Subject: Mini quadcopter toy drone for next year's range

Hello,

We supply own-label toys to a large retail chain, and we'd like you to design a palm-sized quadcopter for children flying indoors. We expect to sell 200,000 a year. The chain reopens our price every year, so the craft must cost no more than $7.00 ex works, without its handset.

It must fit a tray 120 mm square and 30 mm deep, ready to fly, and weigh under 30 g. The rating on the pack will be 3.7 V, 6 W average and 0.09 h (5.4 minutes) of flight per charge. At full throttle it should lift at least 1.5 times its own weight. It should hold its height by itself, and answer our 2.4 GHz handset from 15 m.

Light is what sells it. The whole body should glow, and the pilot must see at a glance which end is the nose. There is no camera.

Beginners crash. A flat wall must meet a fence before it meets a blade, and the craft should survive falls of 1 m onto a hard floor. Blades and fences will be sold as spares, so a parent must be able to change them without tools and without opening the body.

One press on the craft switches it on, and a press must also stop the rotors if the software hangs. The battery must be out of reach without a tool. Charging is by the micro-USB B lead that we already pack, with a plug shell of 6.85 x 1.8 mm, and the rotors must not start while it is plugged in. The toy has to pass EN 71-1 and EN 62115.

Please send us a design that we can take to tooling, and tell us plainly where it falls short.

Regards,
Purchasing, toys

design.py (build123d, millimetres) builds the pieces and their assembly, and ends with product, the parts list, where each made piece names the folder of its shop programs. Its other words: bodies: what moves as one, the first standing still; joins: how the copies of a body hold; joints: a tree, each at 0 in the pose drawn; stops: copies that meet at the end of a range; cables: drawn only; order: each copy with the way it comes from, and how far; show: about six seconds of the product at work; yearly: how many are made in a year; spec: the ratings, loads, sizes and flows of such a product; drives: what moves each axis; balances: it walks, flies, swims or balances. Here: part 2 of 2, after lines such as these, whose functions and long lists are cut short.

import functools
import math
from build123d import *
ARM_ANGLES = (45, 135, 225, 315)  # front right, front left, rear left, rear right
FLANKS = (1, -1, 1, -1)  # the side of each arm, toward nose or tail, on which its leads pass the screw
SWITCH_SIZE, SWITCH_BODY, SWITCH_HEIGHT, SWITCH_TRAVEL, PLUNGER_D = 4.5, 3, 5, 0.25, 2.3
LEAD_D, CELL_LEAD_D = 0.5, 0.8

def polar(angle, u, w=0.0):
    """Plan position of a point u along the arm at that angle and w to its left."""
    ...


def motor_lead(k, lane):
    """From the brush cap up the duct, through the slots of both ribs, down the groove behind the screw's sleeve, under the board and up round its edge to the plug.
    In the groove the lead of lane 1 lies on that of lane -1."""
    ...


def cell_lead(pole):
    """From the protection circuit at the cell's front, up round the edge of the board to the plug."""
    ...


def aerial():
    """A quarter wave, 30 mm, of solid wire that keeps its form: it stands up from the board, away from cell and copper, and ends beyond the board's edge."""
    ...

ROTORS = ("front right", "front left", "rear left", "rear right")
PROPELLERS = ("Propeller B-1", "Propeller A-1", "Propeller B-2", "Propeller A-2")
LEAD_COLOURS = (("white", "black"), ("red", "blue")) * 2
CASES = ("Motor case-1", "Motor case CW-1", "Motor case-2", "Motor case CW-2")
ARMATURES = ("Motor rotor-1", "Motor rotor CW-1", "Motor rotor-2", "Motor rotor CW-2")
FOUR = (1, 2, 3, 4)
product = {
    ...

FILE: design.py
    # Direct drive, worked out from the blades: hover takes 0.26 mN m at 25,000 rpm (6 g of thrust each), full throttle 0.5 mN m at 35,000 rpm (11 g each).
    "drives": [{"joint": name, "by": [case, armature], "rated": 0.0003, "peak": 0.0008, "speed": 35000 * 6, "brake": False} for name, case, armature in zip(ROTORS, CASES, ARMATURES)],
    "balances": True,
    # Rails:  VBAT  3.7 V from the cell (5.4 A) through its protection circuit, two red and two black leads and J5 (6 A): 1.9 A in hover,
    #               3.1 A at full throttle (3.5 A on a full cell), 4.9 A with all four motors at their peak.
    #         VSW   3.7 V, 0.1 A, from VBAT through Q5, which the button turns on and the controller holds on through Q6; for U5 and the blue, green and white lamps.
    #         +3V0  3.0 V, 0.1 A, from regulator U5, for controller U1, gyro U2, barometer U3 and radio U4.
    #         VBUS  5 V, 0.18 A, from the charge socket J6 to charger U6, which keeps the red tail lamps (on VBAT) lit through Q8 until the cell is full.
    # Motors: front right Q1 and J1, front left Q2 and J2, rear left Q3 and J3, rear right Q4 and J4, two leads each; 0.75 A at full throttle, 1.2 A at peak.
    #         All four are fed from VBAT through Q9 (20 mOhm), which the controller closes through Q10, for flight only.
    #         The controller reads each motor's shunt (R23 to R26) in every pulse, holds it to 1.2 A, and stops all four if one stays there for 0.3 s.
    # Inputs: gyro and barometer on I2C, radio on SPI with the wire aerial on J7, button SW1. There are no brakes and no encoders.
    # Stop:   a press on SW1 pulls the controller's reset line low through R28 and C22, whatever the firmware is doing: its outputs let go, the gate resistors
    #         turn Q1 to Q4 and Q9 off, so that a motor stops even if its own switch has failed closed, and Q5 opens as the button is released. Q7 holds the same line low while the charging lead is in.
    "cables": [*[{"d": LEAD_D, "finish": f"{colour} plastic", "through": motor_lead(k, side * FLANKS[k])}
                 for k, colours in enumerate(LEAD_COLOURS) for side, colour in zip((1, -1), colours)],
               *[{"d": CELL_LEAD_D, "finish": f"{colour} plastic", "through": cell_lead(pole)} for pole, colour in enumerate(("red", "red", "black", "black"))],
               {"d": LEAD_D, "finish": "white plastic", "through": aerial()}],
    "order": [{"put": ["Lower shell-1"]},
              {"put": [f"Foot-{k}" for k in FOUR], "from": [0, 0, -1], "travel": 6},
              *[{"put": [case, armature], "from": [0, 0, 1], "travel": 15} for case, armature in zip(CASES, ARMATURES)],
              {"put": ["Cell-1"], "from": [0, 0, 1], "travel": 20},
              {"put": ["Cell pad-1", "Socket pad-1"], "from": [0, 0, 1], "travel": 15},
              {"group": "electronics", "steps": [
                  {"put": ["Board-1"]},
                  {"put": ["Charge socket-1"], "from": [0, 0, -1], "travel": 5},
                  {"put": ["Barometer-1", "Cell socket-1", *[f"Lead socket-{k}" for k in FOUR]], "from": [0, 0, 1], "travel": 5},
                  {"put": ["Switch body-1", "Switch plunger-1"], "from": [0, 0, 1], "travel": 5},
                  {"put": ["Barometer foam-1"], "from": [0, 0, 1], "travel": 8}]},
              {"put": ["@electronics"], "from": [0, 0, 1], "travel": 15},
              {"put": [*[f"Lead plug-{k}" for k in FOUR], "Cell plug-1"], "from": [0, 0, 1], "travel": 10},
              {"put": ["Lens-1", "Button-1"], "from": [0, 0, 1], "travel": 15},
              {"put": ["Upper shell-1"], "from": [0, 0, 1], "travel": 14},
              {"put": [f"Screw-{k}" for k in FOUR], "from": [0, 0, -1], "travel": 12},
              *[{"put": [f"Guard-{k}"], "from": [*polar(a, 1), 0], "travel": 12} for k, a in zip(FOUR, ARM_ANGLES)],
              {"put": list(PROPELLERS), "from": [0, 0, 1], "travel": 8}],
    "show": [{"move": {"power": SWITCH_TRAVEL}, "seconds": 0.4}, {"move": {"power": 0}, "light": True, "seconds": 0.4},
             {"move": dict(zip(ROTORS, (360, -360, 360, -360))), "seconds": 1.4},
             {"move": dict(zip(ROTORS, (3240, -3240, 3240, -3240))), "seconds": 4, "steady": True}],
    "spec": {"size": [105, 105, 25], "grams": 24, "volts": 3.7, "watts": 6, "run_hours": 0.09},
}
